**Plug-in power amplifier card for wafer steppers**

**Who needs it and why**
- Makers of wafer steppers (chip lithography machines) need a card that drives one DC servo motor or voice coil.
- Service staff exchange the whole card, because a standing machine costs more than the card.

**Goals**
- 0.25 A per volt of a ±10 V command, within 5%, into 8 Ω; continuous duty from 24 V DC.
- A motor lead shorted to either supply rail shuts the output off until it is re-enabled, without damage.
- At most 6 W of heat at full output.
- A power lamp visible from the front.
- No loose fasteners during an exchange. Card bears a 100 N push to seat it and a 100 N pull to remove it.
- Any metal housing to the plug's earth contacts: at most 0.1 Ω.

**Must fit**
- IEC 60297-3 subrack, 3U, 10 HP position: front panel 128.5 x 50.5 mm. Rail threads M2.5, 122.5 x 35.56 mm apart, behind slots 2.7 mm wide and 1.5 mm deep.
- Card guides for a 160 x 100 x 1.6 mm board, component side 9.0 mm from the panel edge; 2.5 mm stays free along each guided edge.
- Backplane connector DIN 41612 style F, 48 contacts. Plug face 171.93 ± 0.4 mm behind the rail face.
- Cabinet door 30 mm in front of the rail face.

**Limits**
- Mass at most 1.0 kg.
- Clean, dry air at 20 to 40 °C, rising through the subrack; no fan on the card.

**Business**
- 400 a year.
- Factory cost under €450; tooling under €30,000 in total.

**Our shop**
- An industrial electronics maker with board assembly, coil winding and a general machine shop. Regular suppliers cover castings, mouldings, sheet metal, turned parts, profiles, rubber, springs, printing and plating.

# The design

**What the slot and the motor ask**

Full output is 2.5 A into 8 Ω: 20 V and 50 W. The subrack fixes the panel, the board and the plug's place. My freedom lies in the 50.5 mm between neighbouring cards. The mechanical cases are 100 N inward on the panel and 100 N outward on a handle.

**Decisions**

1. **Switch the current.** A linear bridge on 24 V burns (24 − 8I) × I, which is 10 W at full output and peaks at 18 W at 1.5 A; the limit is 6 W. A bridge of four MOSFETs at 25 kHz should lose about 4 W in all, and two current sensors draw up to 2 × 14 mA × 24 V = 0.7 W more. These are estimates, still to be tested.

2. **One choke in each motor lead.** Two chokes of 0.64 mH with a 2.2 µF capacitor put the filter corner at 1/(2π√(1.28 mH × 2.2 µF)) = 3 kHz, well below the carrier. A single choke of 1.28 mH leaves one motor lead switching at full voltage. On the same core it needs 57 turns, and 3 A then gives 0.32 T. With 40 turns on a P 42/29 pot core (400 nH per turn squared, post area 214 mm²), 3 A gives 0.22 T.

3. **Chokes side by side in drawn cans.** Each can is 46.8 mm across its ribs, so two take 93.6 mm of the 95 mm between the card guides, with 0.4 mm between them. They stand 36.7 mm above the board, 2.8 mm below the housing roof. A wave washer under each can's roof presses the core halves together with 75 N. A steel bolt through the gapped post would heat in the gap's stray field.

4. **Housing: one extrusion, sawn across the card.** The profile is the card's side view, and its open ends face up and down in the subrack, so air rises straight through. A tube extruded from front to rear would close the top and bottom to that air.
   - Milling from solid starts with 2.2 kg of billet and leaves about 0.25 kg. That loses on cost.
   - A frame of bolted bars adds joints to the 171.93 mm chain.
   - Steel would weigh about 0.7 kg and take the card to some 1.4 kg, so it is aluminium 6063-T6 with 2 mm walls.
   - The 95 mm length leaves 2.5 mm of board free at each edge for the guides.

5. **The profile does the holding.** A slot in the front wall takes the board's front edge to a depth of 1.3 mm. A T-slot takes square nuts for the panel screws. A 2.5 mm flange at the rear lies on top of the plug. Two M2.5 x 25 screws pass through floor, spacer, board and plug into this flange, so pushing the panel loads housing and plug, not solder joints. The board has 0.7 mm free ahead of it, so its front edge takes no push.

6. **Insulate the floor.** Component leads end 1.2 mm below the board, over the housing's metal floor. A 0.6 mm glass-epoxy liner lies on the floor, 4.8 mm below the board. It is notched at one rear corner, where a toothed washer and an earth lug need metal.

7. **Earth by a short lead.** The lug sits under the shorter spacer. Its 0.52 mm² lead runs 57 mm to the board: 0.0172 × 0.057 / 0.52 = 2 mΩ. Glue holds it to the board ahead of the solder joint.

8. **Heat goes into the rising air.** The four transistors sit on mica against a finned extrusion 20 x 32 x 94 mm, with its fins upright in the subrack. Its surface is about 0.020 m². At 8 W/m²K, even the card's whole 4.7 W raises it 4.7 / (0.020 × 8) = 29 K, to 69 °C in 40 °C air.

9. **Handle and captive screws.** A moulded ABS handle stands 20 mm off the panel. Its lip overhangs 10.4 mm and leaves 17 mm for fingertips. With 100 N at the lip's edge, 18.5 mm from the handle screws, the foot sees 1,850 Nmm / 66 mm³ = 28 MPa; ABS yields near 40. Four captive screws in snap-in sleeves hold the panel to the rails. The sleeves' legs are 2.4 mm wide and 1.3 mm proud, so they lie free in the rail slots and the panel seats flat.

10. **Sense faults at the bridge and at the chokes.** A 0.15 Ω shunt under each leg gives 0.6 V at 4 A, enough to turn on a transistor that latches the drivers off. A short to 0 V bypasses these shunts, so the circuit also compares supply current with returning current. One case escapes both: if a lead touches +24 V while a near-full command drives that output high, they wait until the command falls. An estimated 6.2 A would flow in the choke until then, about 0.46 T, which saturates its ferrite. So a Hall sensor in series with each choke trips the latch at 4 A in either direction, where the ferrite carries 0.30 T. The two sensors sit between chokes and heat sink; they take board space and add to the parts cost.

**Making 400 a year**

- Housing and heat sink: extruded, sawn, drilled and tapped. Only the heat sink is anodised; the housing stays bare, so the earth washer meets metal. The housing's holes are jigged from its front face, which keeps the profile's length tolerance out of the plug position.
- Panel: laser-cut 5052 sheet, drilled, countersunk, tapped, painted.
- Liner: routed from sheet.
- Handle and choke bases: moulded in simple two-part tools, to respect the tooling limit.
- Cans: laser-cut brass blanks, deep drawn, trimmed and nickel plated.
- Spacers: turned brass, nickel plated.
- Board: four-layer FR4, soldered in-house.
- Windings: 40 turns of 1.4 mm wire in four layers of ten, so both ends come out at the same flange.
- Bought: gapped core sets, coil formers, pins, wave washers, plug, electronic parts, insulating kits, fasteners.

**Assembly**

1. Press the pins into the choke bases, stack core and coil, solder the leads to their pins, add the wave washer, press on the can and fold its tabs.
2. Screw the transistors and insulators to the heat sink.
3. Solder the two current sensors onto the board. Fit plug, heat sink, chokes and small parts to the board; tighten, then solder. Solder and glue the earth lead.
4. Slide the liner into the housing. Slide the board in from the side, then 2 mm forward into its slot.
5. Insert spacers and toothed washer, drive the rear screws, measure the plug position.
6. Screw the handle to the panel and start the square nuts on the panel screws. Slide the nuts along their slot, align the panel with a pin through both lamp holes, and tighten. Snap in the captive screws.

**Check against the brief**

- Gain and ±2.5 A: to be tested; I estimate 2.49 A at a 10 V command.
- Shorted motor lead: to be tested. The hardest case is a lead that touches +24 V while a near-full command drives that output high. The estimated 6.2 A is 6.2 / 4 = 1.55 times the current at which the choke's sensor trips the latch. Before release, the sensors must have shut off this short at full command.
- Heat under 6 W: to be tested; estimate 4.7 W.
- Lamp: met, seen through 4.5 mm holes in housing and panel.
- No loose fasteners: met; the rail screws leave their threads after 4.0 mm, and the sleeves hold them at 4.5 mm.
- 100 N push and pull: to be tested. By calculation the handle is nearest its limit, at 28 MPa of about 40; the rear screws rely on clamping friction to pass the load to the plug. The pull acts up to 43 mm off the card's middle, so the card tries to tilt and the guides must take up to 4.3 Nm. This stays open: the buyer hasn't yet said whether the guides bear it. If not, the panel needs a second handle and the lamp a new place.
- Earth at most 0.1 Ω: to be tested; the lead itself is 2 mΩ. The paint must leave the panel bare where it meets housing and screws.
- Panel and rail threads: met at nominal size, 128.5 x 50.5 mm with screws 122.5 x 35.56 mm apart.
- Card guides: met only at nominal size. The 95 mm housing leaves 2.5 mm at each edge, but the 2.85 mm plug holes let the board sit 0.18 mm off on its screws and turn on them, which puts its front edge up to 0.64 mm off. The housing must become at least 1.3 mm shorter, plus the saw's tolerance, and the liner at least 0.4 mm shorter still, for the play in its own hole. Even a label 0.1 mm thick must stay out of the 2.5 mm strip along the edge. It ends 4.25 mm from the board's edge, which leaves 1.75 mm to the strip for error in sticking it on by hand; 4 mm further out it would reach 2.25 mm into the strip.
- Connector: met, a bought style F plug with 48 contacts.
- Plug face: to be tested on each card. It is 171.93 mm nominal, and the plug holes allow ±0.18 mm on the screws.
- Door at 30 mm: met; the handle ends 22.5 mm from the rail face.
- Mass: met, about 0.9 kg against 1.0 kg: chokes 0.38, housing 0.24, heat sink 0.06, board 0.05, panel 0.04, the rest about 0.1.
- 40 °C air without a fan: to be tested; estimated sink temperature 69 °C.
- Cost and tooling: not costed; quotes must show under €450 a card and under €30,000 for tools before release. Sawn profiles, two-part moulds and bought core sets serve them.

design.py (build123d, millimetres) builds the pieces and their assembly, and ends with product, the parts list, where each made piece names the folder of its shop programs. Its other words: bodies: what moves as one, the first standing still; joins: how the copies of a body hold; joints: a tree, each at 0 in the pose drawn; stops: copies that meet at the end of a range; order: each copy with the way it comes from, and how far; show: about six seconds of the product at work; hosted: borne by the machine named in part_of; part_of: the larger machine; yearly: how many are made in a year; spec: the ratings, loads, sizes and flows of such a product; harnesses: wires and cables with their ends, holds and runs, cut to length.

FILE: design.py
import math
from build123d import *

# Board: x runs from its rear edge to the panel, y from its middle
BOARD_L, BOARD_W, BOARD_T = 160, 100, 1.6
BOARD_TOP = 9  # panel edge to component side in the second card guide, IEC 60297-3
BOARD_Z = BOARD_TOP - BOARD_T
GRID = 2.54
TAIL = 2.8  # leads end this far below the component side
FINE_HOLE, LEAD_HOLE, PIN_PAD_HOLE, LEG_PAD_HOLE = 0.8, 1.1, 1.5, 1.8
M25, M25_CLEAR, M25_PITCH, M3 = 2.5, 2.9, 0.45, 3
M25_HEAD, M25_SINK = 4.7, 5.5  # head of DIN 965, countersink of ISO 15065
REAR_SCREW_L, PANEL_SCREW_L = 25, 6

# Plug: IEC 60603-2 (DIN 41612) style F, 48 blades
PLUG_HOLES = [(2.76, -44.45), (2.76, 44.45)]
PLUG_HOLE_D, PLUG_TAILS_AT, PLUG_COLUMNS, BLADE_PITCH = 2.85, (7.84, GRID / 2), 16, 3.81
PLUG_W, PLUG_H, PLUG_DROP, PLUG_BACK = 87.5, 14.8, 3, 11
INSERTION_DEPTH = 171.93  # the panel's back, which seats on the rack rails, to the plug face, IEC 60297-3

# Cassette
CASE_L, CASE_W, CASE_H, WALL, CASE_FRONT = 167, 95, 50.5, 2, 162.7
CASE_REAR, MID_Z = CASE_FRONT - CASE_L, CASE_H / 2
FLANGE_L, FLANGE_T, FLANGE_Z = 11.6, 2.5, BOARD_TOP + PLUG_H - PLUG_DROP
CORNER_L, CORNER_H, TOP_SLOT_IN = 12.7, 7.5, 5.3
PORT_D, PORT_IN, PORT_DOWN = 2.3, 10.6, 5.2
RIB_L, RIB_T, RIB_ZS = 2, 1.7, (35.8, 39.4)
SLOT_NECK, SLOT_DEEP, SLOT_LIP, SLOT_W, SLOT_T = 2.7, 5.4, 1.5, 5.3, 1.9  # takes M2.5 square nuts, DIN 562
BOSS_L, BOSS_H, BOSS_Z = 5.5, 9.1, 20.4
RAIL_TOP, GROOVE_PLAY, DIE_R = 11, 0.4, 0.25
LAMP_Y, LAMP_Z, LAMP_HOLE = -41.5, 15.7, 4.5
SPARE_Y, SPARE_HOLE = -26, 3.5
LINER_T, LINER_REAR, LINER_NOTCH = 0.6, -1, (9, 6.5)

# Front panel: 3U x 10 HP, IEC 60297-3
PANEL_L, PANEL_T = 128.5, 2.5
RACK_HOLES = [(u * 17.78, v * 61.25) for v in (-1, 1) for u in (-1, 1)]
SLEEVE_HOLE, SLEEVE_D, SLEEVE_FLATS, SLEEVE_H, WEB_Z, WEB_T = (5.9, 3.3), 7, 5.9, 3.6, 0.7, 0.8
SNAP_W, SNAP_PROUD = 2.4, 1.3  # the sleeve's legs are narrower than its screw and lie free in the rail's screw slot
SNAP_T, BARB, BARB_PLAY = 0.8, 0.3, 0.2
CAPTIVE_L, CAPTIVE_TURNS = 11, 10
PANEL_SCREWS = [(0, -30), (0, 30)]
HANDLE_Y, HANDLE_W, HANDLE_T = 51.5, 50, 3
HANDLE_H, HANDLE_FOOT, HANDLE_ROOT, HANDLE_LIP, HANDLE_LEAN = 20, 6, 4.5, 18.5, 2
HANDLE_SCREWS = [(-16, 0), (16, 0)]

# Spacers (diameter, length) and earth lug
SPACER_BORE, WASHER_T, LUG_T = 2.7, 0.5, 0.6
LONG_SPACER = (4.5, BOARD_Z - WALL - LINER_T)
SHORT_SPACER = (4.5, BOARD_Z - WALL - WASHER_T - LUG_T)
LUG_AXIS, LUG_NECK, LUG_BARREL, LUG_L = 2, 3.2, 3.1, 15.5
CRIMP_END, CRIMP_L = 7.6, 5

# Earth lead, between board and liner
EARTH_WIRE, EARTH_D = "AWG20 green-yellow", 1.8  # stranded, PVC 105 C; bears more than the 4 A fuse passes
EARTH_PAD, EARTH_HOLE = (65, -38.5), 1.2  # in the open between choke and heat sink
EARTH_DAB = (51.5, -37)  # strain relief, on the board's earth track
EARTH_WAY = [(27, -44), (35, -41), (43, -37)]  # away from the card guide, and inboard of the choke's switching pin
EARTH_FREE = (43, 14)  # lengths from lug to dab and from dab to pad

# Heat sink and TO-220 transistors
SINK_X, SINK_W, SINK_H, SINK_L, SINK_WEB = 81.1, 20, 32, 94, 4
FIN_T, FIN_H, FINS = 1.8, 6.4, 4
SINK_SCREW_YS, FET_YS, FET_Z = (-35, 35), (-36, -18.5, 18.5, 36), 18.2
MICA_T, TAB_T, BUSH_T, CURVED_T, FET_LEAD = 0.1, 1.3, 0.9, 0.4, 2.4
FET_X = SINK_X + SINK_W / 2 + MICA_T

# Chokes: heights count from the board; pot core and coil former P 42/29, IEC 62317-2
CHOKES = [(43.7, -23.6), (43.7, 23.6)]
CORE_D, CORE_BORE, CORE_POST, CORE_HOLE, CORE_H, CORE_FLOOR = 42.4, 36.3, 17.4, 5.5, 14.7, 4.5
CORE_SLOT, CORE_SLOT_R, CORE_GAP = 5, 16, 0.9
BOBBIN_BORE, BOBBIN_D, BOBBIN_H, BOBBIN_T, COIL_D = 17.9, 35.2, 20, 1, 34
TURNS, WIRE_D, COIL_AMPS = 40, 1.4, 2.5  # four layers of ten, so both ends lie at the upper flange
COIL_WIRE = f"{math.pi * WIRE_D ** 2 / 4:.2f} mm2 enamelled copper, orange"
LEAD_FREE, LEAD_LAP = 22, 3.5  # a coil lead's free length, and how far it lies along its pin
SPRING_D, SPRING_BORE, SPRING_T, SPRING_H = 41.6, 35, 0.5, 2  # 3.25 high when free
BASE_D, BASE_H, BASE_T, FOOT_T = 43.8, 4.2, 2, 1.4
FEET = [(-82, 42), (40, 42), (160, 40)]  # start angle, sweep
PIN_R, PINS, PIN_POST, PIN_SUNK = 18.5, 6, 4, 0.5  # two pins rise into the core's slots for the leads, four end under its seat
PIN_D, PIN_HOLE = 1.2, 1.19  # the pins' knurl of 1.4 is drawn plain
CAN_D, CAN_T, CAN_R, CAN_RIM = 45, 0.5, 1, 3.9
CAN_TOP = BASE_H + 2 * CORE_H + SPRING_H + CAN_T
BEAD_R, BEAD_PROUD, BEAD_TOP, NOTCH_W, NOTCH_TOP = 3.9, 0.9, 25.6, 5.6, 12
CROWN_D, CROWN_H = 11, 0.6
CAN_TAB_W, CAN_TAB_L, CAN_TAB_OFF, LEG_W = 4.4, 1.5, 10.5, 1.3
LEG_R = (CAN_D - CAN_T) / 2

# Larger board parts: middles and lead pitches
FILTER_AT, FILTER_SIZE, FILTER_PITCH = (109.2, 0), (31, 13, 22), 27.5
BYPASS_AT, BYPASS_SIZE, BYPASS_PITCH = (129, -31.5), (12.5, 5, 10), 10
DISCS, DISC_D, DISC_T, DISC_H, DISC_PITCH = [(117, -44), (117, 44)], 8, 3.6, 13, 5
SHUNTS, SHUNT_SIZE, SHUNT_PITCH = [(15.1, -15.3), (15.1, 15.3)], (5.5, 17), 10 * GRID
DROPPER_AT, DROPPER_SIZE, DROPPER_PITCH = (139.8, 34.3), (3.6, 10), 8 * GRID
SENSORS, SENSOR_SIZE, SENSOR_SPAN = [(65, -4.5), (65, 4.5)], (4.9, 3.9, 1.5), 6  # SOIC-8, between chokes and heat sink
LAMP_AT = (155, LAMP_Y)
TALL_BEAD, SHORT_BEAD = (3, 4.8), (2.8, 2)
LABEL_AT, LABEL_SIZE = (131, -43), (19, 5.5)  # clear of the card guide's strip
TALL_BEADS = [LAMP_AT] + [(x, y + s * pitch / 2) for (x, y), pitch in
                          [*[(at, SHUNT_PITCH) for at in SHUNTS], (DROPPER_AT, DROPPER_PITCH)] for s in (-1, 1)]

UP = (Align.CENTER, Align.CENTER, Align.MIN)
DOWN = (Align.CENTER, Align.CENTER, Align.MAX)
AHEAD = (Align.MIN, Align.CENTER, Align.MIN)


def nut_slot():
    """Cross-shaped slot with its mouth at the origin, running toward -x."""
    with BuildSketch() as slot:
        Rectangle(SLOT_DEEP, SLOT_NECK, align=(Align.MAX, Align.CENTER))
        with Locations((-SLOT_LIP, 0)):
            Rectangle(SLOT_T, SLOT_W, align=(Align.MAX, Align.CENTER))
    return slot.sketch


def make_cassette():
    slot, inner = nut_slot(), CASE_FRONT - WALL
    left = (Align.MAX, Align.MIN)
    with BuildSketch() as corners:  # corner blocks with screw ports, and card ribs
        with Locations((inner, CASE_H - CORNER_H)):
            Rectangle(CORNER_L - WALL, CORNER_H - WALL, align=left)
        with Locations((CASE_FRONT - PORT_IN, CASE_H - PORT_DOWN)):
            Circle(PORT_D / 2, mode=Mode.SUBTRACT)
            Polygon((0, 0), (-3, -0.9), (-3, -3), (-0.9, -3), align=None, mode=Mode.SUBTRACT)
        with Locations(*[(inner, z) for z in RIB_ZS]):
            Rectangle(RIB_L, RIB_T, align=left)
        mirror(about=Plane.YZ.offset(CASE_FRONT - CASE_L / 2))
    with BuildPart() as cassette:
        with BuildSketch(Plane.XZ) as section:
            with Locations((CASE_FRONT, 0)):
                Rectangle(CASE_L, CASE_H, align=left)
            fillet([v for v in section.vertices() if v.X > 0 or v.Y > MID_Z], WALL)
            with Locations((inner, WALL)):
                Rectangle(CASE_L - 2 * WALL, CASE_H - 2 * WALL, align=left, mode=Mode.SUBTRACT)
                Rectangle(CASE_L, FLANGE_Z - WALL, align=left, mode=Mode.SUBTRACT)
                Rectangle(RIB_L, RAIL_TOP - WALL, align=left)
                Rectangle(RIB_L, LINER_T + GROOVE_PLAY, align=left, mode=Mode.SUBTRACT)
            with Locations((inner, BOARD_Z)):
                Rectangle(RIB_L, BOARD_T + GROOVE_PLAY, align=left, mode=Mode.SUBTRACT)
            with Locations((CASE_REAR + FLANGE_L, FLANGE_Z)):
                Rectangle(FLANGE_L, FLANGE_T, align=left)
            with Locations((inner, BOSS_Z)):
                Rectangle(BOSS_L, BOSS_H, align=left)
            chamfer(section.vertices().sort_by_distance((inner - BOSS_L, BOSS_Z, 0))[0], 2.2)
            add(corners.sketch)
            with Locations((CASE_FRONT, MID_Z)):
                add(slot, mode=Mode.SUBTRACT)
            with Locations((CASE_REAR + TOP_SLOT_IN, CASE_H), (CASE_FRONT - TOP_SLOT_IN, CASE_H)):
                add(slot, rotation=90, mode=Mode.SUBTRACT)
            rounded = section.edges().filter_by(GeomType.CIRCLE).vertices()
            fillet([v for v in section.vertices() if v not in rounded], DIE_R)
        extrude(amount=CASE_W / 2, both=True)
        with Locations(*PLUG_HOLES):
            Cylinder(M25 / 2, FLANGE_Z + FLANGE_T, align=UP, mode=Mode.SUBTRACT)
            Cylinder(M25_CLEAR / 2, WALL, align=UP, mode=Mode.SUBTRACT)
            Cone(M25_SINK / 2, 0, M25_SINK / 2, align=UP, mode=Mode.SUBTRACT)
        with BuildSketch(Plane.YZ.offset(inner)):
            with Locations((LAMP_Y, LAMP_Z)):
                Circle(LAMP_HOLE / 2)
            with Locations((SPARE_Y, LAMP_Z)):
                Circle(SPARE_HOLE / 2)
        extrude(amount=WALL, mode=Mode.SUBTRACT)
    return cassette.part


def make_front_panel():
    with BuildPart() as panel:
        with BuildSketch():
            RectangleRounded(CASE_H, PANEL_L, 0.5)
            with Locations(*RACK_HOLES):
                RectangleRounded(*SLEEVE_HOLE, 0.5, mode=Mode.SUBTRACT)
        extrude(amount=PANEL_T)
        with Locations((0, 0, PANEL_T)):
            with Locations((MID_Z - LAMP_Z, LAMP_Y)):
                Hole(LAMP_HOLE / 2)
            with Locations(*PANEL_SCREWS):
                CounterSinkHole(M25_CLEAR / 2, M25_SINK / 2, counter_sink_angle=90)
            with Locations((0, HANDLE_Y)), Locations(*HANDLE_SCREWS):
                Hole(M25 / 2)
    return panel.part


def handle_back():
    """The side of the handle's Z section that faces the panel; its lip points to the panel's middle."""
    heel, under = HANDLE_ROOT + HANDLE_T, HANDLE_H - HANDLE_T
    return [(-HANDLE_FOOT, 0), (heel, 0), (heel + under * math.tan(math.radians(HANDLE_LEAN)), under), (HANDLE_LIP, under)]


def make_handle():
    toe, heel, knee, tip = handle_back()
    front = [(y - HANDLE_T, z + HANDLE_T) for y, z in (knee, heel)]
    with BuildPart() as handle:
        with BuildSketch(Plane.YZ) as section:
            Polygon(toe, heel, knee, tip, (HANDLE_LIP, HANDLE_H), *front, (-HANDLE_FOOT, HANDLE_T), align=None)
            for corner, radius in zip([knee, *front], (1, HANDLE_T + 1, 1)):
                fillet(section.vertices().sort_by_distance((*corner, 0))[0], radius)
        extrude(amount=HANDLE_W / 2, both=True)
        with BuildSketch():
            Rectangle(HANDLE_W, HANDLE_W)
        extrude(amount=HANDLE_H, taper=1, mode=Mode.INTERSECT)
        with Locations(*HANDLE_SCREWS):
            Hole(M25_CLEAR / 2)
    return handle.part


def make_liner():
    with BuildPart() as liner:
        with BuildSketch():
            with Locations((LINER_REAR, -CASE_W / 2)):
                Rectangle(CASE_FRONT - WALL - GROOVE_PLAY - LINER_REAR, CASE_W, align=Align.MIN)
                Rectangle(*LINER_NOTCH, align=Align.MIN, mode=Mode.SUBTRACT)  # bares the earth seat
            with Locations(PLUG_HOLES[1]):
                Circle(M25_CLEAR / 2, mode=Mode.SUBTRACT)
        extrude(amount=LINER_T)
    return liner.part


def make_heat_sink():
    with BuildPart() as sink:
        with BuildSketch(Plane.XZ):
            with Locations((0, SINK_H / 2)):
                with GridLocations((SINK_W - FIN_T) / (FINS - 1), 0, FINS, 1):
                    SlotOverall(SINK_H, FIN_T, rotation=90)
                Rectangle(SINK_W, SINK_H - 2 * FIN_H)
            with Locations((0, FIN_H / 2)), GridLocations((SINK_W - FIN_T) / (FINS - 1), 0, FINS, 1):
                RectangleRounded(FIN_T, FIN_H, 0.4)  # the lower fins stand on flats
            with Locations((-SINK_WEB, SINK_H / 2)):
                RectangleRounded(SINK_W, SINK_H - 2 * (FIN_H + FIN_T), 0.4, mode=Mode.SUBTRACT)
        extrude(amount=SINK_L / 2, both=True)
        with Locations(*[(0, y, FIN_H) for y in SINK_SCREW_YS]):
            Cylinder(M25 / 2, FIN_T, align=UP, mode=Mode.SUBTRACT)
        with BuildSketch(Plane.YZ.offset(SINK_W / 2)), Locations(*[(y, FET_Z) for y in FET_YS]):
            Circle(M3 / 2)
        extrude(amount=-SINK_WEB, mode=Mode.SUBTRACT)
    return sink.part


def ring(d, length, bore):
    with BuildPart() as piece:
        Cylinder(d / 2, length, align=UP)
        Hole(bore / 2)
    return piece.part


def make_long_spacer():
    return ring(*LONG_SPACER, SPACER_BORE)


def make_short_spacer():
    return ring(*SHORT_SPACER, SPACER_BORE)


def can_form(inset, mouth):
    """The solid within the can's outer skin (inset 0) or its inner one (inset CAN_T)."""
    with BuildPart() as form:
        with Locations((0, 0, mouth)):
            Cylinder(CAN_D / 2 - inset, CAN_TOP - inset - mouth, align=UP)
        fillet(form.edges().sort_by(Axis.Z)[-1], CAN_R + CAN_T - inset)
        with Locations((0, 0, CAN_TOP - inset)):
            Cone(CROWN_D / 2 + 2 * CROWN_H, CROWN_D / 2, CROWN_H, align=UP)
        with Locations((0, 0, BEAD_TOP)), PolarLocations(CAN_D / 2 + BEAD_PROUD - BEAD_R, 2, 90):
            Cylinder(BEAD_R - inset, BEAD_TOP - mouth, rotation=(0, 0, 180), align=DOWN)
            Sphere(BEAD_R - inset, rotation=(0, 0, 180))
    return form.part


def make_can(folded=True):
    inside, under = CAN_D / 2 - CAN_T, BASE_H - BASE_T
    outer, inner = can_form(0, -TAIL), can_form(CAN_T, -TAIL)
    with BuildPart() as tabs:
        with BuildSketch(Plane.XZ), Locations((inside, CAN_RIM)):
            Rectangle(CAN_T, CAN_RIM - under + CAN_T + (0 if folded else CAN_TAB_L), align=(Align.MIN, Align.MAX))
            if folded:
                with Locations((0, under - CAN_RIM)):
                    Rectangle(CAN_TAB_L, CAN_T, align=Align.MAX)
        revolve(axis=Axis.Z)
        with BuildSketch():
            with Locations((-CAN_TAB_OFF, 0)):
                Rectangle(CAN_TAB_W, CAN_D)
            with Locations((CAN_D / 2, -CAN_TAB_OFF), (CAN_D / 2, CAN_TAB_OFF)):
                Rectangle(CAN_D / 2, CAN_TAB_W)
        extrude(amount=CAN_TOP, both=True, mode=Mode.INTERSECT)
    with BuildPart() as can:
        add(outer)
        add(inner, mode=Mode.SUBTRACT)
        Box(NOTCH_W, 2 * CAN_D, NOTCH_TOP, align=UP, mode=Mode.SUBTRACT)
        with Locations((0, 0, CAN_RIM)), GridLocations(0, CAN_D + LEG_W, 1, 2):
            Box(2 * CAN_D, CAN_D, CAN_TOP, align=DOWN, mode=Mode.SUBTRACT)  # leaves two earth legs
        add(tabs.part)
    return can.part


def make_choke_base():
    with BuildPart() as base:
        with Locations((0, 0, BASE_H)):
            Cylinder(BASE_D / 2, BASE_T, align=DOWN)
            Cylinder(CORE_HOLE / 2 - 0.15, 2.5, align=UP)  # centres the core
        Hole(1.3)
        for start, sweep_angle in FEET:
            with BuildSketch(Plane.XZ.rotated((0, 0, start))), Locations((BASE_D / 2 - FOOT_T, 0)):
                Rectangle(FOOT_T, BASE_H - BASE_T, align=Align.MIN)
            revolve(axis=Axis.Z, revolution_arc=sweep_angle)
        with PolarLocations(PIN_R, PINS, 90):
            Cylinder(1.6, BASE_H, align=UP)
            Hole(PIN_HOLE / 2)
    return base.part


def make_winding():
    return ring(COIL_D, BOBBIN_H - 2 * BOBBIN_T, BOBBIN_BORE + 2 * BOBBIN_T)


def make_board():
    with BuildPart() as board:  # bare, without the small parts' holes
        with BuildSketch():
            Rectangle(BOARD_L, BOARD_W, align=(Align.MIN, Align.CENTER))
        extrude(amount=BOARD_T)
        with BuildSketch():
            with Locations(*PLUG_HOLES):
                Circle(PLUG_HOLE_D / 2)
            with Locations(*[(SINK_X, y) for y in SINK_SCREW_YS]):
                Circle(SPACER_BORE / 2)
            with Locations(PLUG_TAILS_AT), GridLocations(GRID, 2 * GRID, 3, PLUG_COLUMNS):
                Circle(0.5)
            with Locations(*[(FET_X + FET_LEAD, y) for y in FET_YS]), GridLocations(0, GRID, 1, 3):
                Circle(LEAD_HOLE / 2)
            with Locations(*CHOKES):
                with PolarLocations(PIN_R, PINS, 90):
                    Circle(PIN_PAD_HOLE / 2)
                with PolarLocations(LEG_R, 2):
                    Circle(LEG_PAD_HOLE / 2)
            for places, pitch, d in (([FILTER_AT], FILTER_PITCH, LEAD_HOLE), ([BYPASS_AT], BYPASS_PITCH, LEAD_HOLE), (DISCS, DISC_PITCH, FINE_HOLE)):
                with Locations(*places), GridLocations(pitch, 0, 2, 1):
                    Circle(d / 2)
            with Locations(*TALL_BEADS[1:]):
                Circle(LEAD_HOLE / 2)
            with Locations(LAMP_AT), Locations((0, 0), (-GRID, 0)):
                Circle(FINE_HOLE / 2)
            with Locations(EARTH_PAD):
                Circle(EARTH_HOLE / 2)
        extrude(amount=BOARD_T, mode=Mode.SUBTRACT)
    return board.part


# Bought parts

def make_plug():
    face, top = CASE_FRONT - INSERTION_DEPTH, PLUG_H - PLUG_DROP
    mouth = Plane(origin=(face, 0, top - PLUG_H / 2), x_dir=(0, 1, 0), z_dir=(1, 0, 0))
    with BuildPart() as plug:
        with BuildSketch(mouth):
            Rectangle(PLUG_W, PLUG_H)
        extrude(amount=-face - 0.2)
        with Locations((-1, 0, 0)):
            Box(PLUG_BACK + 1, 84, top, align=AHEAD)
            Box(PLUG_BACK + 1, 85, 6, align=AHEAD)
        with Locations((-2.3, 0, 0)):
            Box(8.3, 94, 6, align=AHEAD)  # fixing ears
        with Locations((4, 0, 0)):
            Box(PLUG_BACK, 81, top - 1.8, align=AHEAD, mode=Mode.SUBTRACT)
        with Locations((PLUG_BACK, 0, 3.2), (PLUG_BACK, 0, 8.2)), GridLocations(0, 82.5, 1, 2):
            Box(0.6, 1.2, 1.2, align=AHEAD)  # pegs on the side walls
        with Locations(*PLUG_HOLES):
            Hole(PLUG_HOLE_D / 2)
        with BuildSketch(mouth):
            Rectangle(85.2, PLUG_H - 2.2)
            with Locations((PLUG_TAILS_AT[1], 0)), GridLocations(2 * GRID, BLADE_PITCH, PLUG_COLUMNS, 3):
                Rectangle(1.6, 0.8, mode=Mode.SUBTRACT)
        extrude(amount=8, mode=Mode.SUBTRACT)  # socket room and blades
        with Locations(mouth):
            Box(PLUG_W, 5, 3.6, mode=Mode.SUBTRACT)  # guide notches
            Box(85.2, PLUG_H - 2.2, 3.6, mode=Mode.SUBTRACT)
            with GridLocations(PLUG_W - 1.1, PLUG_H - 2.2, 2, 2):
                Box(1.1, 2.2, 1.6, align=DOWN)  # corner horns
        with Locations((*PLUG_TAILS_AT, -TAIL)), GridLocations(GRID, 2 * GRID, 3, PLUG_COLUMNS):
            Box(0.6, 0.6, top + TAIL - 1, align=UP)  # solder tails
    return plug.part


def make_pan_screw(d, length, head_d, head_h):
    with BuildPart() as screw:
        Cylinder(head_d / 2, head_h, align=UP)
        fillet(screw.edges().sort_by(Axis.Z)[-1], head_h / 2)
        Cylinder(d / 2, length, align=DOWN)
        chamfer(screw.edges().sort_by(Axis.Z)[0], 0.3)
        with Locations((0, 0, head_h)), PolarLocations(0, 2, angular_range=180):
            Box(d, 0.6, 1.2, align=DOWN, mode=Mode.SUBTRACT)
    return screw.part


def make_countersunk_screw(length):
    with BuildPart() as screw:
        Cone(M25 / 2, M25_SINK / 2, (M25_SINK - M25) / 2, align=DOWN)
        Cylinder(M25_HEAD / 2, length, align=DOWN, mode=Mode.INTERSECT)
        Cylinder(M25 / 2, length, align=DOWN)
        chamfer(screw.edges().sort_by(Axis.Z)[0], 0.25)
        with PolarLocations(0, 2, angular_range=180):
            Box(2.2, 0.6, 1, align=DOWN, mode=Mode.SUBTRACT)
    return screw.part


def make_square_nut():
    with BuildPart() as nut:
        Box(5, 5, 1.6, align=DOWN)
        Hole(M25 / 2)
    return nut.part


def make_washer(thread):
    return ring(6, WASHER_T, thread + 0.2)


def make_spring_washer():
    return ring(6, CURVED_T, M3 + 0.2)  # pressed flat


def make_lock_washer():
    return ring(5.5, WASHER_T, SPACER_BORE)  # teeth pressed flat


def make_captive_screw():
    neck = WEB_T + CAPTIVE_TURNS * M25_PITCH
    with BuildPart() as screw:
        with BuildSketch(Plane.XZ):
            Polygon((0, -CAPTIVE_L), (0.15, -CAPTIVE_L), (M25 / 2, 1.5 - CAPTIVE_L), (M25 / 2, -neck), (0.9, -neck), (0.9, 0),
                    (2.25, 0), (2.25, 2), (0, 2), align=None)
        revolve(axis=Axis.Z)
        with Locations((0, 0, 2)):
            Box(5, 0.7, 1, align=DOWN, mode=Mode.SUBTRACT)
    return screw.part


def make_screw_sleeve():
    """Its collar clamps the panel to the rack rail; two barbed legs only keep it in the panel."""
    outer, tip = SLEEVE_HOLE[0] / 2 - 0.05, SLEEVE_HOLE[0] / 2 + BARB
    catch, end = -PANEL_T - BARB_PLAY, -PANEL_T - SNAP_PROUD
    with BuildPart() as sleeve:
        with BuildSketch(Plane.XZ) as section:
            Polygon((1.4, 0), (SLEEVE_D / 2, 0), (SLEEVE_D / 2, SLEEVE_H), (2.35, SLEEVE_H), (2.35, WEB_Z + WEB_T), (1, WEB_Z + WEB_T),
                    (1, WEB_Z), (1.4, WEB_Z), align=None)
            fillet(section.vertices().group_by(Axis.X)[-1].sort_by(Axis.Y)[-1], 0.9)
        revolve(axis=Axis.Z)
        Box(2 * SLEEVE_D, SLEEVE_FLATS, SLEEVE_H, align=UP, mode=Mode.INTERSECT)
        with BuildSketch(Plane.XZ):
            Polygon((outer - SNAP_T, 0), (outer - SNAP_T, end), (outer - 0.2, end), (tip, catch - 0.2), (tip, catch), (outer, catch), (outer, 0),
                    align=None)
            mirror(about=Plane.YZ)
        extrude(amount=SNAP_W / 2, both=True)
    return sleeve.part


def make_transistor():
    with BuildPart() as fet:
        with Locations((-2.8, 0, 0)):
            Box(15.7, 10, TAB_T, align=AHEAD)
        with Locations((3.9, 0, 0)):
            Box(9, 10, 4.5, align=AHEAD)
        Hole(1.85)
        with Locations((12, 0, FET_LEAD - 0.25)), GridLocations(0, GRID, 1, 3):
            Box(FET_Z + TAIL - 12, 0.8, 0.5, align=AHEAD)
    return fet.part


def make_mica():
    with BuildPart() as mica:
        with Locations((-5.4, 0, 0)):
            Box(19, 15, MICA_T, align=AHEAD)
        Hole(1.6)
    return mica.part


def make_bush():
    with BuildPart() as bush:
        Cylinder(3, BUSH_T, align=UP)
        Cylinder(1.8, TAB_T - 0.1, align=DOWN)
        Hole(1.55)
    return bush.part


def make_core_half():
    with BuildPart() as core:
        Cylinder(CORE_D / 2, CORE_H, align=UP)
        with Locations((0, 0, CORE_FLOOR)):
            Cylinder(CORE_BORE / 2, CORE_H, align=UP, mode=Mode.SUBTRACT)
        Cylinder(CORE_POST / 2, CORE_H - CORE_GAP / 2, align=UP)
        Hole(CORE_HOLE / 2)
        with PolarLocations(CORE_SLOT_R, 2, 90):
            Box(CORE_D, CORE_SLOT, 2 * CORE_H, align=AHEAD, mode=Mode.SUBTRACT)
    return core.part


def make_bobbin():
    with BuildPart() as bobbin:
        with Locations((0, 0, 0), (0, 0, BOBBIN_H - BOBBIN_T)):
            Cylinder(BOBBIN_D / 2, BOBBIN_T, align=UP)
        Box(CORE_SLOT - 1, 2 * BOBBIN_D, BOBBIN_H, align=UP, mode=Mode.SUBTRACT)  # lead slots down to the barrel
        Cylinder(BOBBIN_BORE / 2 + BOBBIN_T, BOBBIN_H, align=UP)
        Hole(BOBBIN_BORE / 2)
    return bobbin.part


def make_wave_washer():
    wave = (SPRING_H - SPRING_T) / 2
    angles = [math.radians(a) for a in range(0, 360, 10)]
    rims = [Edge.make_spline([(d / 2 * math.cos(a), d / 2 * math.sin(a), wave + wave * math.cos(3 * a)) for a in angles], periodic=True)
            for d in (SPRING_BORE, SPRING_D)]
    with BuildPart() as washer:
        extrude(Face.make_surface_from_curves(*rims), amount=SPRING_T, dir=(0, 0, 1))
    return washer.part


def make_earth_lug():
    with BuildPart() as lug:
        Cylinder(2.75, LUG_T, align=UP)
        Box(LUG_NECK, 2.4, LUG_T, align=AHEAD)
        Hole(SPACER_BORE / 2)
        with BuildSketch(Plane.YZ.offset(CRIMP_END - CRIMP_L)), Locations((0, LUG_AXIS)):
            Circle(LUG_BARREL / 2)
            Circle(0.9, mode=Mode.SUBTRACT)
        extrude(amount=CRIMP_L)
    return lug.part


def make_lug_sleeve():
    with BuildPart() as sleeve:
        Cylinder(1.85, LUG_L - LUG_NECK, align=UP)
        Hole(LUG_BARREL / 2)
        with BuildSketch(Plane.XZ), Locations((11.7, 2.6)):
            Circle(10)
        revolve(axis=Axis.Z, mode=Mode.SUBTRACT)  # the crimp's waist
    return sleeve.part


def make_solder_pin(post=-PIN_SUNK):
    with BuildPart() as pin:
        Cylinder(PIN_D / 2, TAIL + BASE_H + post, align=UP)
        chamfer(pin.edges().sort_by(Axis.Z)[0], 0.2)
    return pin.part


def make_bead(size):
    return ring(*size, 1)


def make_film_capacitor(size, pitch):
    with BuildPart() as capacitor:
        Box(*size, align=UP)
        fillet(capacitor.edges().filter_by(Axis.Z), 0.4)
        with GridLocations(pitch, 0, 2, 1):
            Cylinder(0.4, TAIL, align=DOWN)
    return capacitor.part


def make_disc_capacitor():
    with BuildPart() as disc:
        with BuildSketch(Plane.XZ), Locations((0, DISC_H - 5)):
            SlotOverall(10, DISC_D, rotation=90)
        extrude(amount=DISC_T / 2, both=True)
        fillet(disc.faces().filter_by(Axis.Y).edges(), 1.6)
        with Locations((0, 0, SHORT_BEAD[1])), GridLocations(DISC_PITCH, 0, 2, 1):
            Cone(0.8, 1.45, 4.5, align=UP)
            Cylinder(0.3, SHORT_BEAD[1] + TAIL, align=DOWN)
    return disc.part


def lead(d, *points):
    """A wire bent through points of the xz plane, the first leg upright."""
    with BuildPart() as wire:
        with BuildLine(Plane.XZ):
            FilletPolyline(*points, radius=d)
        with BuildSketch(Plane.XY.offset(points[0][1])), Locations((points[0][0], 0)):
            Circle(d / 2)
        sweep()
    return wire.part


def make_power_resistor(size, pitch):
    (d, length), high = size, TALL_BEAD[1] + 1
    wire = lead(0.8, (-pitch / 2, -TAIL), (-pitch / 2, high), (pitch / 2, high), (pitch / 2, -TAIL))
    with BuildPart() as resistor:
        with Locations((0, 0, high)):
            Cylinder(d / 2, length, rotation=(0, 90, 0))
        fillet(resistor.edges().filter_by(GeomType.CIRCLE), d / 4)
        add(wire)
    return resistor.part


def make_current_sensor():
    with BuildPart() as sensor:
        with Locations((0, 0, 0.1)):
            Box(*SENSOR_SIZE, align=UP)
        with GridLocations(GRID / 2, 0, 4, 1):
            Box(0.4, SENSOR_SPAN, 0.2, align=UP)
            Box(0.4, SENSOR_SPAN - 1.2, 1, align=UP)
    return sensor.part


def make_lamp():
    high, back = LAMP_Z - BOARD_TOP, 1.2
    wires = [lead(0.5, (x, -TAIL), (x, z), (back + 0.5, z)) for x, z in ((0, high - GRID / 2), (-GRID, high + GRID / 2))]
    with BuildPart() as lamp:
        with Locations(Location((back, 0, high), (0, 90, 0))):
            Cylinder(1.5, 5.2, align=UP)
            fillet(lamp.edges().sort_by(Axis.X)[-1], 1.4)
            Cylinder(1.75, 1, align=UP)
        add(wires)
    return lamp.part


def make_label():
    with BuildPart() as label:
        with BuildSketch():
            RectangleRounded(*LABEL_SIZE, 1.3)
        extrude(amount=0.1)
    return label.part


def on_board(at, up=0):
    return Pos(*at, BOARD_TOP + up)


def on_panel(at=(0, 0), out=0):
    """A place on the panel's back, z pointing out of the front."""
    return Location((CASE_FRONT, 0, MID_Z), (0, 90, 0)) * Pos(*at, out)


def on_sink(y, out=0):
    """A place on the back of a transistor's tab, z pointing away from the heat sink."""
    return Location((FET_X + out, y, BOARD_TOP + FET_Z), (0, 90, 0))

FLIP, ACROSS = Rot(0, 180, 0), Rot(0, 0, 90)
LEAD_PINS = PolarLocations(PIN_R, 2, 90).locations
ANCHOR_PINS = [Rot(0, 0, s * 360 / PINS) * place for place in LEAD_PINS for s in (-1, 1)]
LUG_AT = Vector(*PLUG_HOLES[0], WALL + WASHER_T)

if __name__ == "__main__":
    can, base, core, bobbin, winding = make_can(), make_choke_base(), make_core_half(), make_bobbin(), make_winding()
    assembly = Compound(children=[
        Location() * make_cassette(),  # Cassette-1
        Pos(0, 0, WALL) * make_liner(),  # Liner-1
        Pos(0, 0, BOARD_Z) * make_board(),  # Board-1
        on_board((0, 0)) * make_plug(),  # Plug-1
        *[Pos(*at) * FLIP * make_countersunk_screw(REAR_SCREW_L) for at in PLUG_HOLES],  # Rear screw
        Pos(*PLUG_HOLES[1], WALL + LINER_T) * make_long_spacer(),  # Long spacer-1
        Pos(LUG_AT + (0, 0, LUG_T)) * make_short_spacer(),  # Short spacer-1
        Pos(*PLUG_HOLES[0], WALL) * make_lock_washer(),  # Lock washer-1
        Pos(LUG_AT) * make_earth_lug(),  # Earth lug-1
        Location(LUG_AT + (LUG_NECK, 0, LUG_AXIS), (0, 90, 0)) * make_lug_sleeve(),  # Lug sleeve-1
        on_panel() * make_front_panel(),  # Front panel-1
        *[on_panel(at, -SLOT_LIP) * make_square_nut() for at in PANEL_SCREWS],  # Square nut
        *[on_panel(at, PANEL_T) * make_countersunk_screw(PANEL_SCREW_L) for at in PANEL_SCREWS],  # Panel screw
        on_panel((0, HANDLE_Y), PANEL_T) * Rot(0, 0, 180) * make_handle(),  # Handle-1
        *[on_panel((u, HANDLE_Y), PANEL_T + HANDLE_T) * make_washer(M25) for u, _ in HANDLE_SCREWS],  # Handle washer
        *[on_panel((u, HANDLE_Y), PANEL_T + HANDLE_T + WASHER_T) * make_pan_screw(M25, 6, 5, 2.1) for u, _ in HANDLE_SCREWS],  # Handle screw
        *[on_panel(at, PANEL_T) * make_screw_sleeve() for at in RACK_HOLES],  # Screw sleeve
        *[on_panel(at, PANEL_T + WEB_Z + WEB_T) * make_captive_screw() for at in RACK_HOLES],  # Captive screw
        on_board((SINK_X, 0)) * make_heat_sink(),  # Heat sink-1
        *[Pos(SINK_X, y, BOARD_Z - WASHER_T) * make_washer(M25) for y in SINK_SCREW_YS],  # Sink washer
        *[Pos(SINK_X, y, BOARD_Z - WASHER_T) * FLIP * make_pan_screw(M25, 16, 5, 2.1) for y in SINK_SCREW_YS],  # Sink screw
        *[on_sink(y, -MICA_T) * make_mica() for y in FET_YS],  # Mica
        *[on_sink(y) * make_transistor() for y in FET_YS],  # Transistor
        *[on_sink(y, TAB_T) * make_bush() for y in FET_YS],  # Insulating bush
        *[on_sink(y, TAB_T + BUSH_T) * make_washer(M3) for y in FET_YS],  # Tab washer
        *[on_sink(y, TAB_T + BUSH_T + WASHER_T) * make_spring_washer() for y in FET_YS],  # Spring washer
        *[on_sink(y, TAB_T + BUSH_T + WASHER_T + CURVED_T) * make_pan_screw(M3, 8, 5.6, 2.4) for y in FET_YS],  # Tab screw
        *[on_board(at) * base for at in CHOKES],  # Choke base
        *[on_board(at, -TAIL) * place * make_solder_pin() for at in CHOKES for place in ANCHOR_PINS],  # Solder pin
        *[on_board(at, -TAIL) * place * make_solder_pin(PIN_POST) for at in CHOKES for place in LEAD_PINS],  # Lead pin
        *[on_board(at, BASE_H) * place * core for at in CHOKES for place in (Pos(), Pos(0, 0, 2 * CORE_H) * FLIP)],  # Core half
        *[on_board(at, BASE_H + CORE_FLOOR) * bobbin for at in CHOKES],  # Bobbin
        *[on_board(at, BASE_H + CORE_FLOOR + BOBBIN_T) * winding for at in CHOKES],  # Winding
        *[on_board(at, BASE_H + 2 * CORE_H) * make_wave_washer() for at in CHOKES],  # Wave washer
        *[on_board(at) * can for at in CHOKES],  # Can
        on_board(FILTER_AT) * make_film_capacitor(FILTER_SIZE, FILTER_PITCH),  # Filter capacitor-1
        on_board(BYPASS_AT) * make_film_capacitor(BYPASS_SIZE, BYPASS_PITCH),  # Bypass capacitor-1
        *[on_board(at) * make_disc_capacitor() for at in DISCS],  # Disc capacitor
        *[on_board(at) * ACROSS * make_power_resistor(SHUNT_SIZE, SHUNT_PITCH) for at in SHUNTS],  # Shunt
        on_board(DROPPER_AT) * ACROSS * make_power_resistor(DROPPER_SIZE, DROPPER_PITCH),  # Dropper-1
        *[on_board(at) * make_current_sensor() for at in SENSORS],  # Current sensor
        on_board(LAMP_AT) * make_lamp(),  # LED-1
        *[on_board(at) * make_bead(TALL_BEAD) for at in TALL_BEADS],  # Tall bead
        *[on_board((x - DISC_PITCH / 2, y)) * make_bead(SHORT_BEAD) for x, y in DISCS],  # Short bead
        on_board(LABEL_AT) * make_label(),  # Label-1
    ])


def copies(name, count, first=1):
    return [f"{name}-{n}" for n in range(first, first + count)]


def put(names, way=(0, 0, 1), travel=45):
    return {"put": names, "from": way, "travel": travel}


def made(folder, material, finish, **more):
    return {"folder": folder, "material": material, "finish": finish, **more}


def bought(name, material, finish, grams, **more):
    return {"bought": name, "material": material, "finish": finish, "grams": grams, **more}


def countersunk(length):
    return bought(f"countersunk cross-recess screw M2.5 x {length}, DIN 965", "steel", "nickel", round(0.1 + 0.03 * length, 2),
                  threads=[{"male": True, "d": M25, "pitch": M25_PITCH, "from": (0, 0, (M25 - M25_SINK) / 2), "to": (0, 0, -length)}])


def choke_pins(n):
    return copies("Solder pin", 4, 4 * n - 3) + copies("Lead pin", 2, 2 * n - 1)


def choke_joins(n):
    lower, upper = copies("Core half", 2, 2 * n - 1)
    return [*[[pin, f"Choke base-{n}", "press"] for pin in choke_pins(n)], *[[pin, "Board-1", "solder"] for pin in choke_pins(n)],
            [lower, f"Choke base-{n}", "glue"], [upper, lower, "glue"], [f"Bobbin-{n}", lower, "glue"],
            [f"Winding-{n}", f"Bobbin-{n}", "glue"],  # wound on and varnished
            [f"Can-{n}", f"Choke base-{n}", "stake"],  # four tabs folded under the base
            [f"Can-{n}", "Board-1", "solder"]]


def choke_steps(n):
    lower, upper = copies("Core half", 2, 2 * n - 1)
    return [{"group": f"coil {n}", "steps": [{"put": [f"Bobbin-{n}"]}, {"put": [f"Winding-{n}"], "in_place": "wound"}]},
            {"group": f"choke {n}", "steps": [{"put": [f"Choke base-{n}"]}, put(choke_pins(n)), put([lower]), put([f"@coil {n}"]),
                                              put([upper]), put([f"Wave washer-{n}"]), put([f"Can-{n}"])]}]


def earth_lead():
    """Bonds the cassette to the plug's earth contacts. It is crimped in its lug and soldered into the board before the card goes in;
    the rear screw then clamps the lug. A dab of epoxy and a bow behind it keep pull and bending off the solder joint."""
    crimp, (to_dab, to_pad) = LUG_AT + (CRIMP_END, 0, LUG_AXIS), EARTH_FREE
    return {"name": "Earth lead", "after": "Earth lug-1",
            "ends": {"lug": {"on": "Cassette-1", "drawn": "Earth lug-1", "by": "ring M2.5", "at": crimp, "out": FRONT, "after": "Rear screw-1"},
                     "pad": {"board": "Board-1", "ref": "W1", "out": (-1, 0, -1)}},
            "holds": {"dab": {"by": "glue", "on": "Board-1", "at": (*EARTH_DAB, BOARD_Z - EARTH_D / 2), "along": FRONT}},
            "runs": [["lug", to_dab, *[(*at, crimp.Z) for at in EARTH_WAY], "dab", to_pad, "pad"]],
            "wires": [["EARTH", "lug.1", "pad.1", EARTH_WIRE]]}


def choke_leads(n):
    """The winding's own ends, bent down the core's slots and lap-soldered to their pins (Sn95Sb5) before the can goes on.
    The start comes from the barrel along the upper flange's slot and takes the switching node, which the outer layers screen."""
    (x, y), seat, leg = CHOKES[n - 1], BOARD_TOP + BASE_H, "AB"[n - 1]
    top, beside = seat + CORE_FLOOR + BOBBIN_H - BOBBIN_T - WIRE_D / 2, PIN_R + (PIN_D + WIRE_D) / 2
    ends, runs, wires = {}, [], []
    for side, pin in zip((1, -1), copies("Lead pin", 2, 2 * n - 1)):
        end, net = ("start", "SW") if side * y > 0 else ("finish", "OUT")
        ends[end] = {"on": f"Winding-{n}", "by": "lead", "at": (x, y + side * COIL_D / 2, top), "out": (0, side, -1)}
        ends[f"{end} pin"] = {"on": pin, "by": "solder", "at": (x, y + side * beside, seat + PIN_POST - LEAD_LAP), "out": (0, 0, 1)}
        runs.append({"via": [end, LEAD_FREE, (x, y + side * beside, seat + CORE_H), f"{end} pin"], "dressed": True})
        wires.append([f"{net}_{leg}", f"{end}.1", f"{end} pin.1", COIL_WIRE, COIL_AMPS])
    return {"name": f"Choke {n} leads", "after": f"Core half-{2 * n}", "ends": ends, "runs": runs, "wires": wires}


FRONT, REAR, BELOW, NEAR, FAR = (1, 0, 0), (-1, 0, 0), (0, 0, -1), (0, -1, 0), (0, 1, 0)
CAPTIVE = "captive collar screw M2.5 x 11 with snap-in sleeve"
LUG = "crimp ring terminal M2.5, red, 0.5-1.5 mm2"
SOLDERED = ["Filter capacitor-1", "Bypass capacitor-1", *copies("Disc capacitor", 2), *copies("Shunt", 2), "Dropper-1", "LED-1", "Plug-1"]
TAB_STACK = ["Mica", "Transistor", "Insulating bush", "Tab washer", "Spring washer", "Tab screw"]
SCREWS = [f"screw {n}" for n in range(1, 5)]

product = {
    "name": "Wafer stepper power amplifier cassette",
    "yearly": 400,
    "part_of": "wafer stepper electronics subrack",
    "pieces": {
        "Cassette": made("cassette", "aluminium 6063-T6", "aluminium"),
        "Front panel": made("front_panel", "aluminium 5052-H32", "#3b3833 paint"),
        "Handle": made("handle", "ABS", "black plastic"),
        "Liner": made("liner", "G10 laminate", "#3f6a2c plastic"),
        "Board": made("board", "FR4", "#0f5c43 plastic"),
        "Heat sink": made("heat_sink", "aluminium 6063-T6", "black anodised"),
        "Long spacer": made("long_spacer", "brass C360", "nickel"),
        "Short spacer": made("short_spacer", "brass C360", "nickel"),
        "Can": made("can", "brass C260", "nickel", set=True),
        "Choke base": made("choke_base", "PBT-GF30 V0", "black plastic"),
        "Winding": made("winding", "copper winding", "copper"),
        "Core half": bought("half of a gapped pot core set P 42/29, IEC 62317-2, 3C81, AL 400 nH 3%", "ceramic ferrite MnZn", "#303032 plastic", 54),
        "Bobbin": bought("coil former for pot core P 42/29, one section", "PBT-GF30", "white plastic", 3.6),
        "Rear screw": countersunk(REAR_SCREW_L),
        "Panel screw": countersunk(PANEL_SCREW_L),
        "Handle screw": {"bought": "ISO7045 M2.5x6"},
        "Sink screw": {"bought": "ISO7045 M2.5x16"},
        "Tab screw": {"bought": "ISO7045 M3x8"},
        "Sink washer": {"bought": "ISO7089 M2.5"},
        "Handle washer": {"bought": "ISO7089 M2.5"},
        "Tab washer": bought("small washer M3, ISO 7092", "steel", "zinc steel", 0.08),
        "Spring washer": bought("curved spring washer M3, DIN 137 A", "spring steel", "zinc steel", 0.06),
        "Lock washer": bought("serrated lock washer M2.5, DIN 6798 A", "spring steel", "zinc steel", 0.05),
        "Square nut": bought("square nut M2.5, DIN 562", "steel", "zinc steel", 0.25,
                             threads=[{"male": False, "d": M25, "pitch": M25_PITCH, "from": (0, 0, 0), "to": (0, 0, -1.6)}]),
        "Captive screw": bought(CAPTIVE, "steel", "nickel", 0.6),
        "Screw sleeve": bought(CAPTIVE, "PA6", "black plastic", 0.15, flexible=True),
        "Earth lug": bought(LUG, "copper, tinned", "tin", 0.4),
        "Lug sleeve": bought(LUG, "PVC", "#c01830 plastic", 0.08),
        "Plug": bought("DIN 41612 style F plug, 48 contacts of 5.5 A, right angle", "PBT-GF30", "#c9cbae plastic", 22),
        "Transistor": bought("power MOSFET BUZ11, TO-220, 50 V 30 A", "copper, epoxy", "black plastic", 2),
        "Mica": bought("mica insulator for TO-220, 15 x 19, with thermal grease", "mica", "clear", 0.08),
        "Insulating bush": bought("insulating bush for TO-220, M3", "PPS-GF40", "black plastic", 0.03),
        "Solder pin": bought("knurled solder pin 1.2 x 6.5, tinned brass", "brass", "tin", 0.07),
        "Lead pin": bought("knurled solder pin 1.2 x 11, tinned brass", "brass", "tin", 0.11),
        "Wave washer": bought("wave spring washer for bearing 6004, 41.6 x 35 x 0.5, 75 N", "spring steel", "bright steel", 1.4, flexible=True),
        "Filter capacitor": bought("film capacitor 2.2 uF 250 V, pitch 27.5", "polyester film, tinned leads", "#b5a41e plastic", 11),
        "Bypass capacitor": bought("film capacitor 0.1 uF 100 V, pitch 10", "polyester film, tinned leads", "#d2c01e plastic", 0.9),
        "Disc capacitor": bought("ceramic capacitor 100 nF 100 V, pitch 5", "epoxy, tinned leads", "#e2711d plastic", 0.6),
        "Shunt": bought("wirewound resistor 0.15 ohm 1%, 5.5 x 17", "enamel, tinned leads", "#2f6b3c plastic", 1.5),
        "Dropper": bought("fusible resistor 47 ohm, 3.6 x 10", "lacquer, tinned leads", "#8d9088 plastic", 0.6),
        "Current sensor": bought("Hall current sensor ACS724, 5 A in either direction, SOIC-8", "epoxy, tinned leads", "black plastic", 0.08),
        "LED": bought("red LED 3 mm, formed leads", "epoxy, tinned leads", "#d01424 plastic", 0.15),
        "Tall bead": bought("ceramic stand-off bead 3 x 4.8", "steatite", "#e2dfc4 plastic", 0.08),
        "Short bead": bought("ceramic stand-off bead 2.8 x 2", "steatite", "#e2dfc4 plastic", 0.03),
        "Label": bought("self-adhesive label 19 x 5.5", "polyester film", "white plastic", 0.01),
    },
    "bodies": {"frame": ["Cassette-1"], **{body: [screw] for body, screw in zip(SCREWS, copies("Captive screw", 4))}},
    "joins": [*choke_joins(1), *choke_joins(2), ["Label-1", "Board-1", "glue"],
              *[[part, "Board-1", "solder"] for part in SOLDERED + copies("Transistor", 4) + copies("Current sensor", 2)],
              *[[sleeve, "Front panel-1", "snap"] for sleeve in copies("Screw sleeve", 4)]],
    "joints": [{"name": body, "type": "screw", "on": "frame", "moves": body, "at": on_panel(at).position, "axis": FRONT,
                "pitch": M25_PITCH, "range": [0, 360 * CAPTIVE_TURNS], "hosted": True} for body, at in zip(SCREWS, RACK_HOLES)],
    "stops": [{"joint": body, "at": end, "between": [f"Captive screw-{n}", f"Screw sleeve-{n}"]}
              for n, body in enumerate(SCREWS, 1) for end in (0, 360 * CAPTIVE_TURNS)],
    "harnesses": [choke_leads(1), choke_leads(2), earth_lead()],
    "order": [
        *choke_steps(1), *choke_steps(2),
        {"group": "bridge", "steps": [{"put": ["Heat sink-1"]}, *[put(copies(name, 4), FRONT) for name in TAB_STACK]]},
        {"group": "card", "steps": [{"put": ["Board-1"]}, put(copies("Current sensor", 2)),
                                    put(copies("Tall bead", len(TALL_BEADS)) + copies("Short bead", 2) + ["Label-1"]),
                                    put(SOLDERED), put(["@bridge"]), put(copies("Sink washer", 2), BELOW), put(copies("Sink screw", 2), BELOW),
                                    put(["@choke 1"]), put(["@choke 2"]), put(["Earth lug-1", "Lug sleeve-1"], BELOW)]},
        {"group": "front", "steps": [{"put": ["Front panel-1"]}, put(["Handle-1"], FRONT),
                                     *[put(copies(name, 2), FRONT) for name in ("Handle washer", "Handle screw", "Panel screw")],
                                     put(copies("Square nut", 2), REAR)]},
        {"put": ["Cassette-1"]}, put(["Liner-1"], NEAR, 110),
        {"put": ["@card"], "path": [(-2, 0, 0), (0, -110, 0)]},
        put(["Long spacer-1"], FAR), put(["Lock washer-1"], NEAR), put(["Short spacer-1"], NEAR), put(copies("Rear screw", 2), BELOW),
        # The panel slides on with its nuts started; a pin through both lamp holes places it while they are tightened
        put(["@front"], FAR, 120), *[put([f"Screw sleeve-{n}", f"Captive screw-{n}"], FRONT) for n in range(1, 5)],
    ],
    "show": [{"move": {body: 360 * CAPTIVE_TURNS for body in SCREWS}, "seconds": 2}, {"move": {body: 0 for body in SCREWS}, "seconds": 2},
             {"light": True, "seconds": 2}],
    "spec": {"size": [None, PANEL_L, CASE_H], "grams": 900, "volts": 24, "watts": 55, "range_c": [20, 40],
             "mates": [["Plug-1", "DIN 41612 F"], ["Board-1", "IEC 60297-3 card guides"], ["Front panel-1", "IEC 60297-3 3U 10 HP"]],
             "loads": [{"on": "Handle-1", "newtons": 100, "way": FRONT}, {"on": "Front panel-1", "newtons": 100, "way": REAR}]},
}
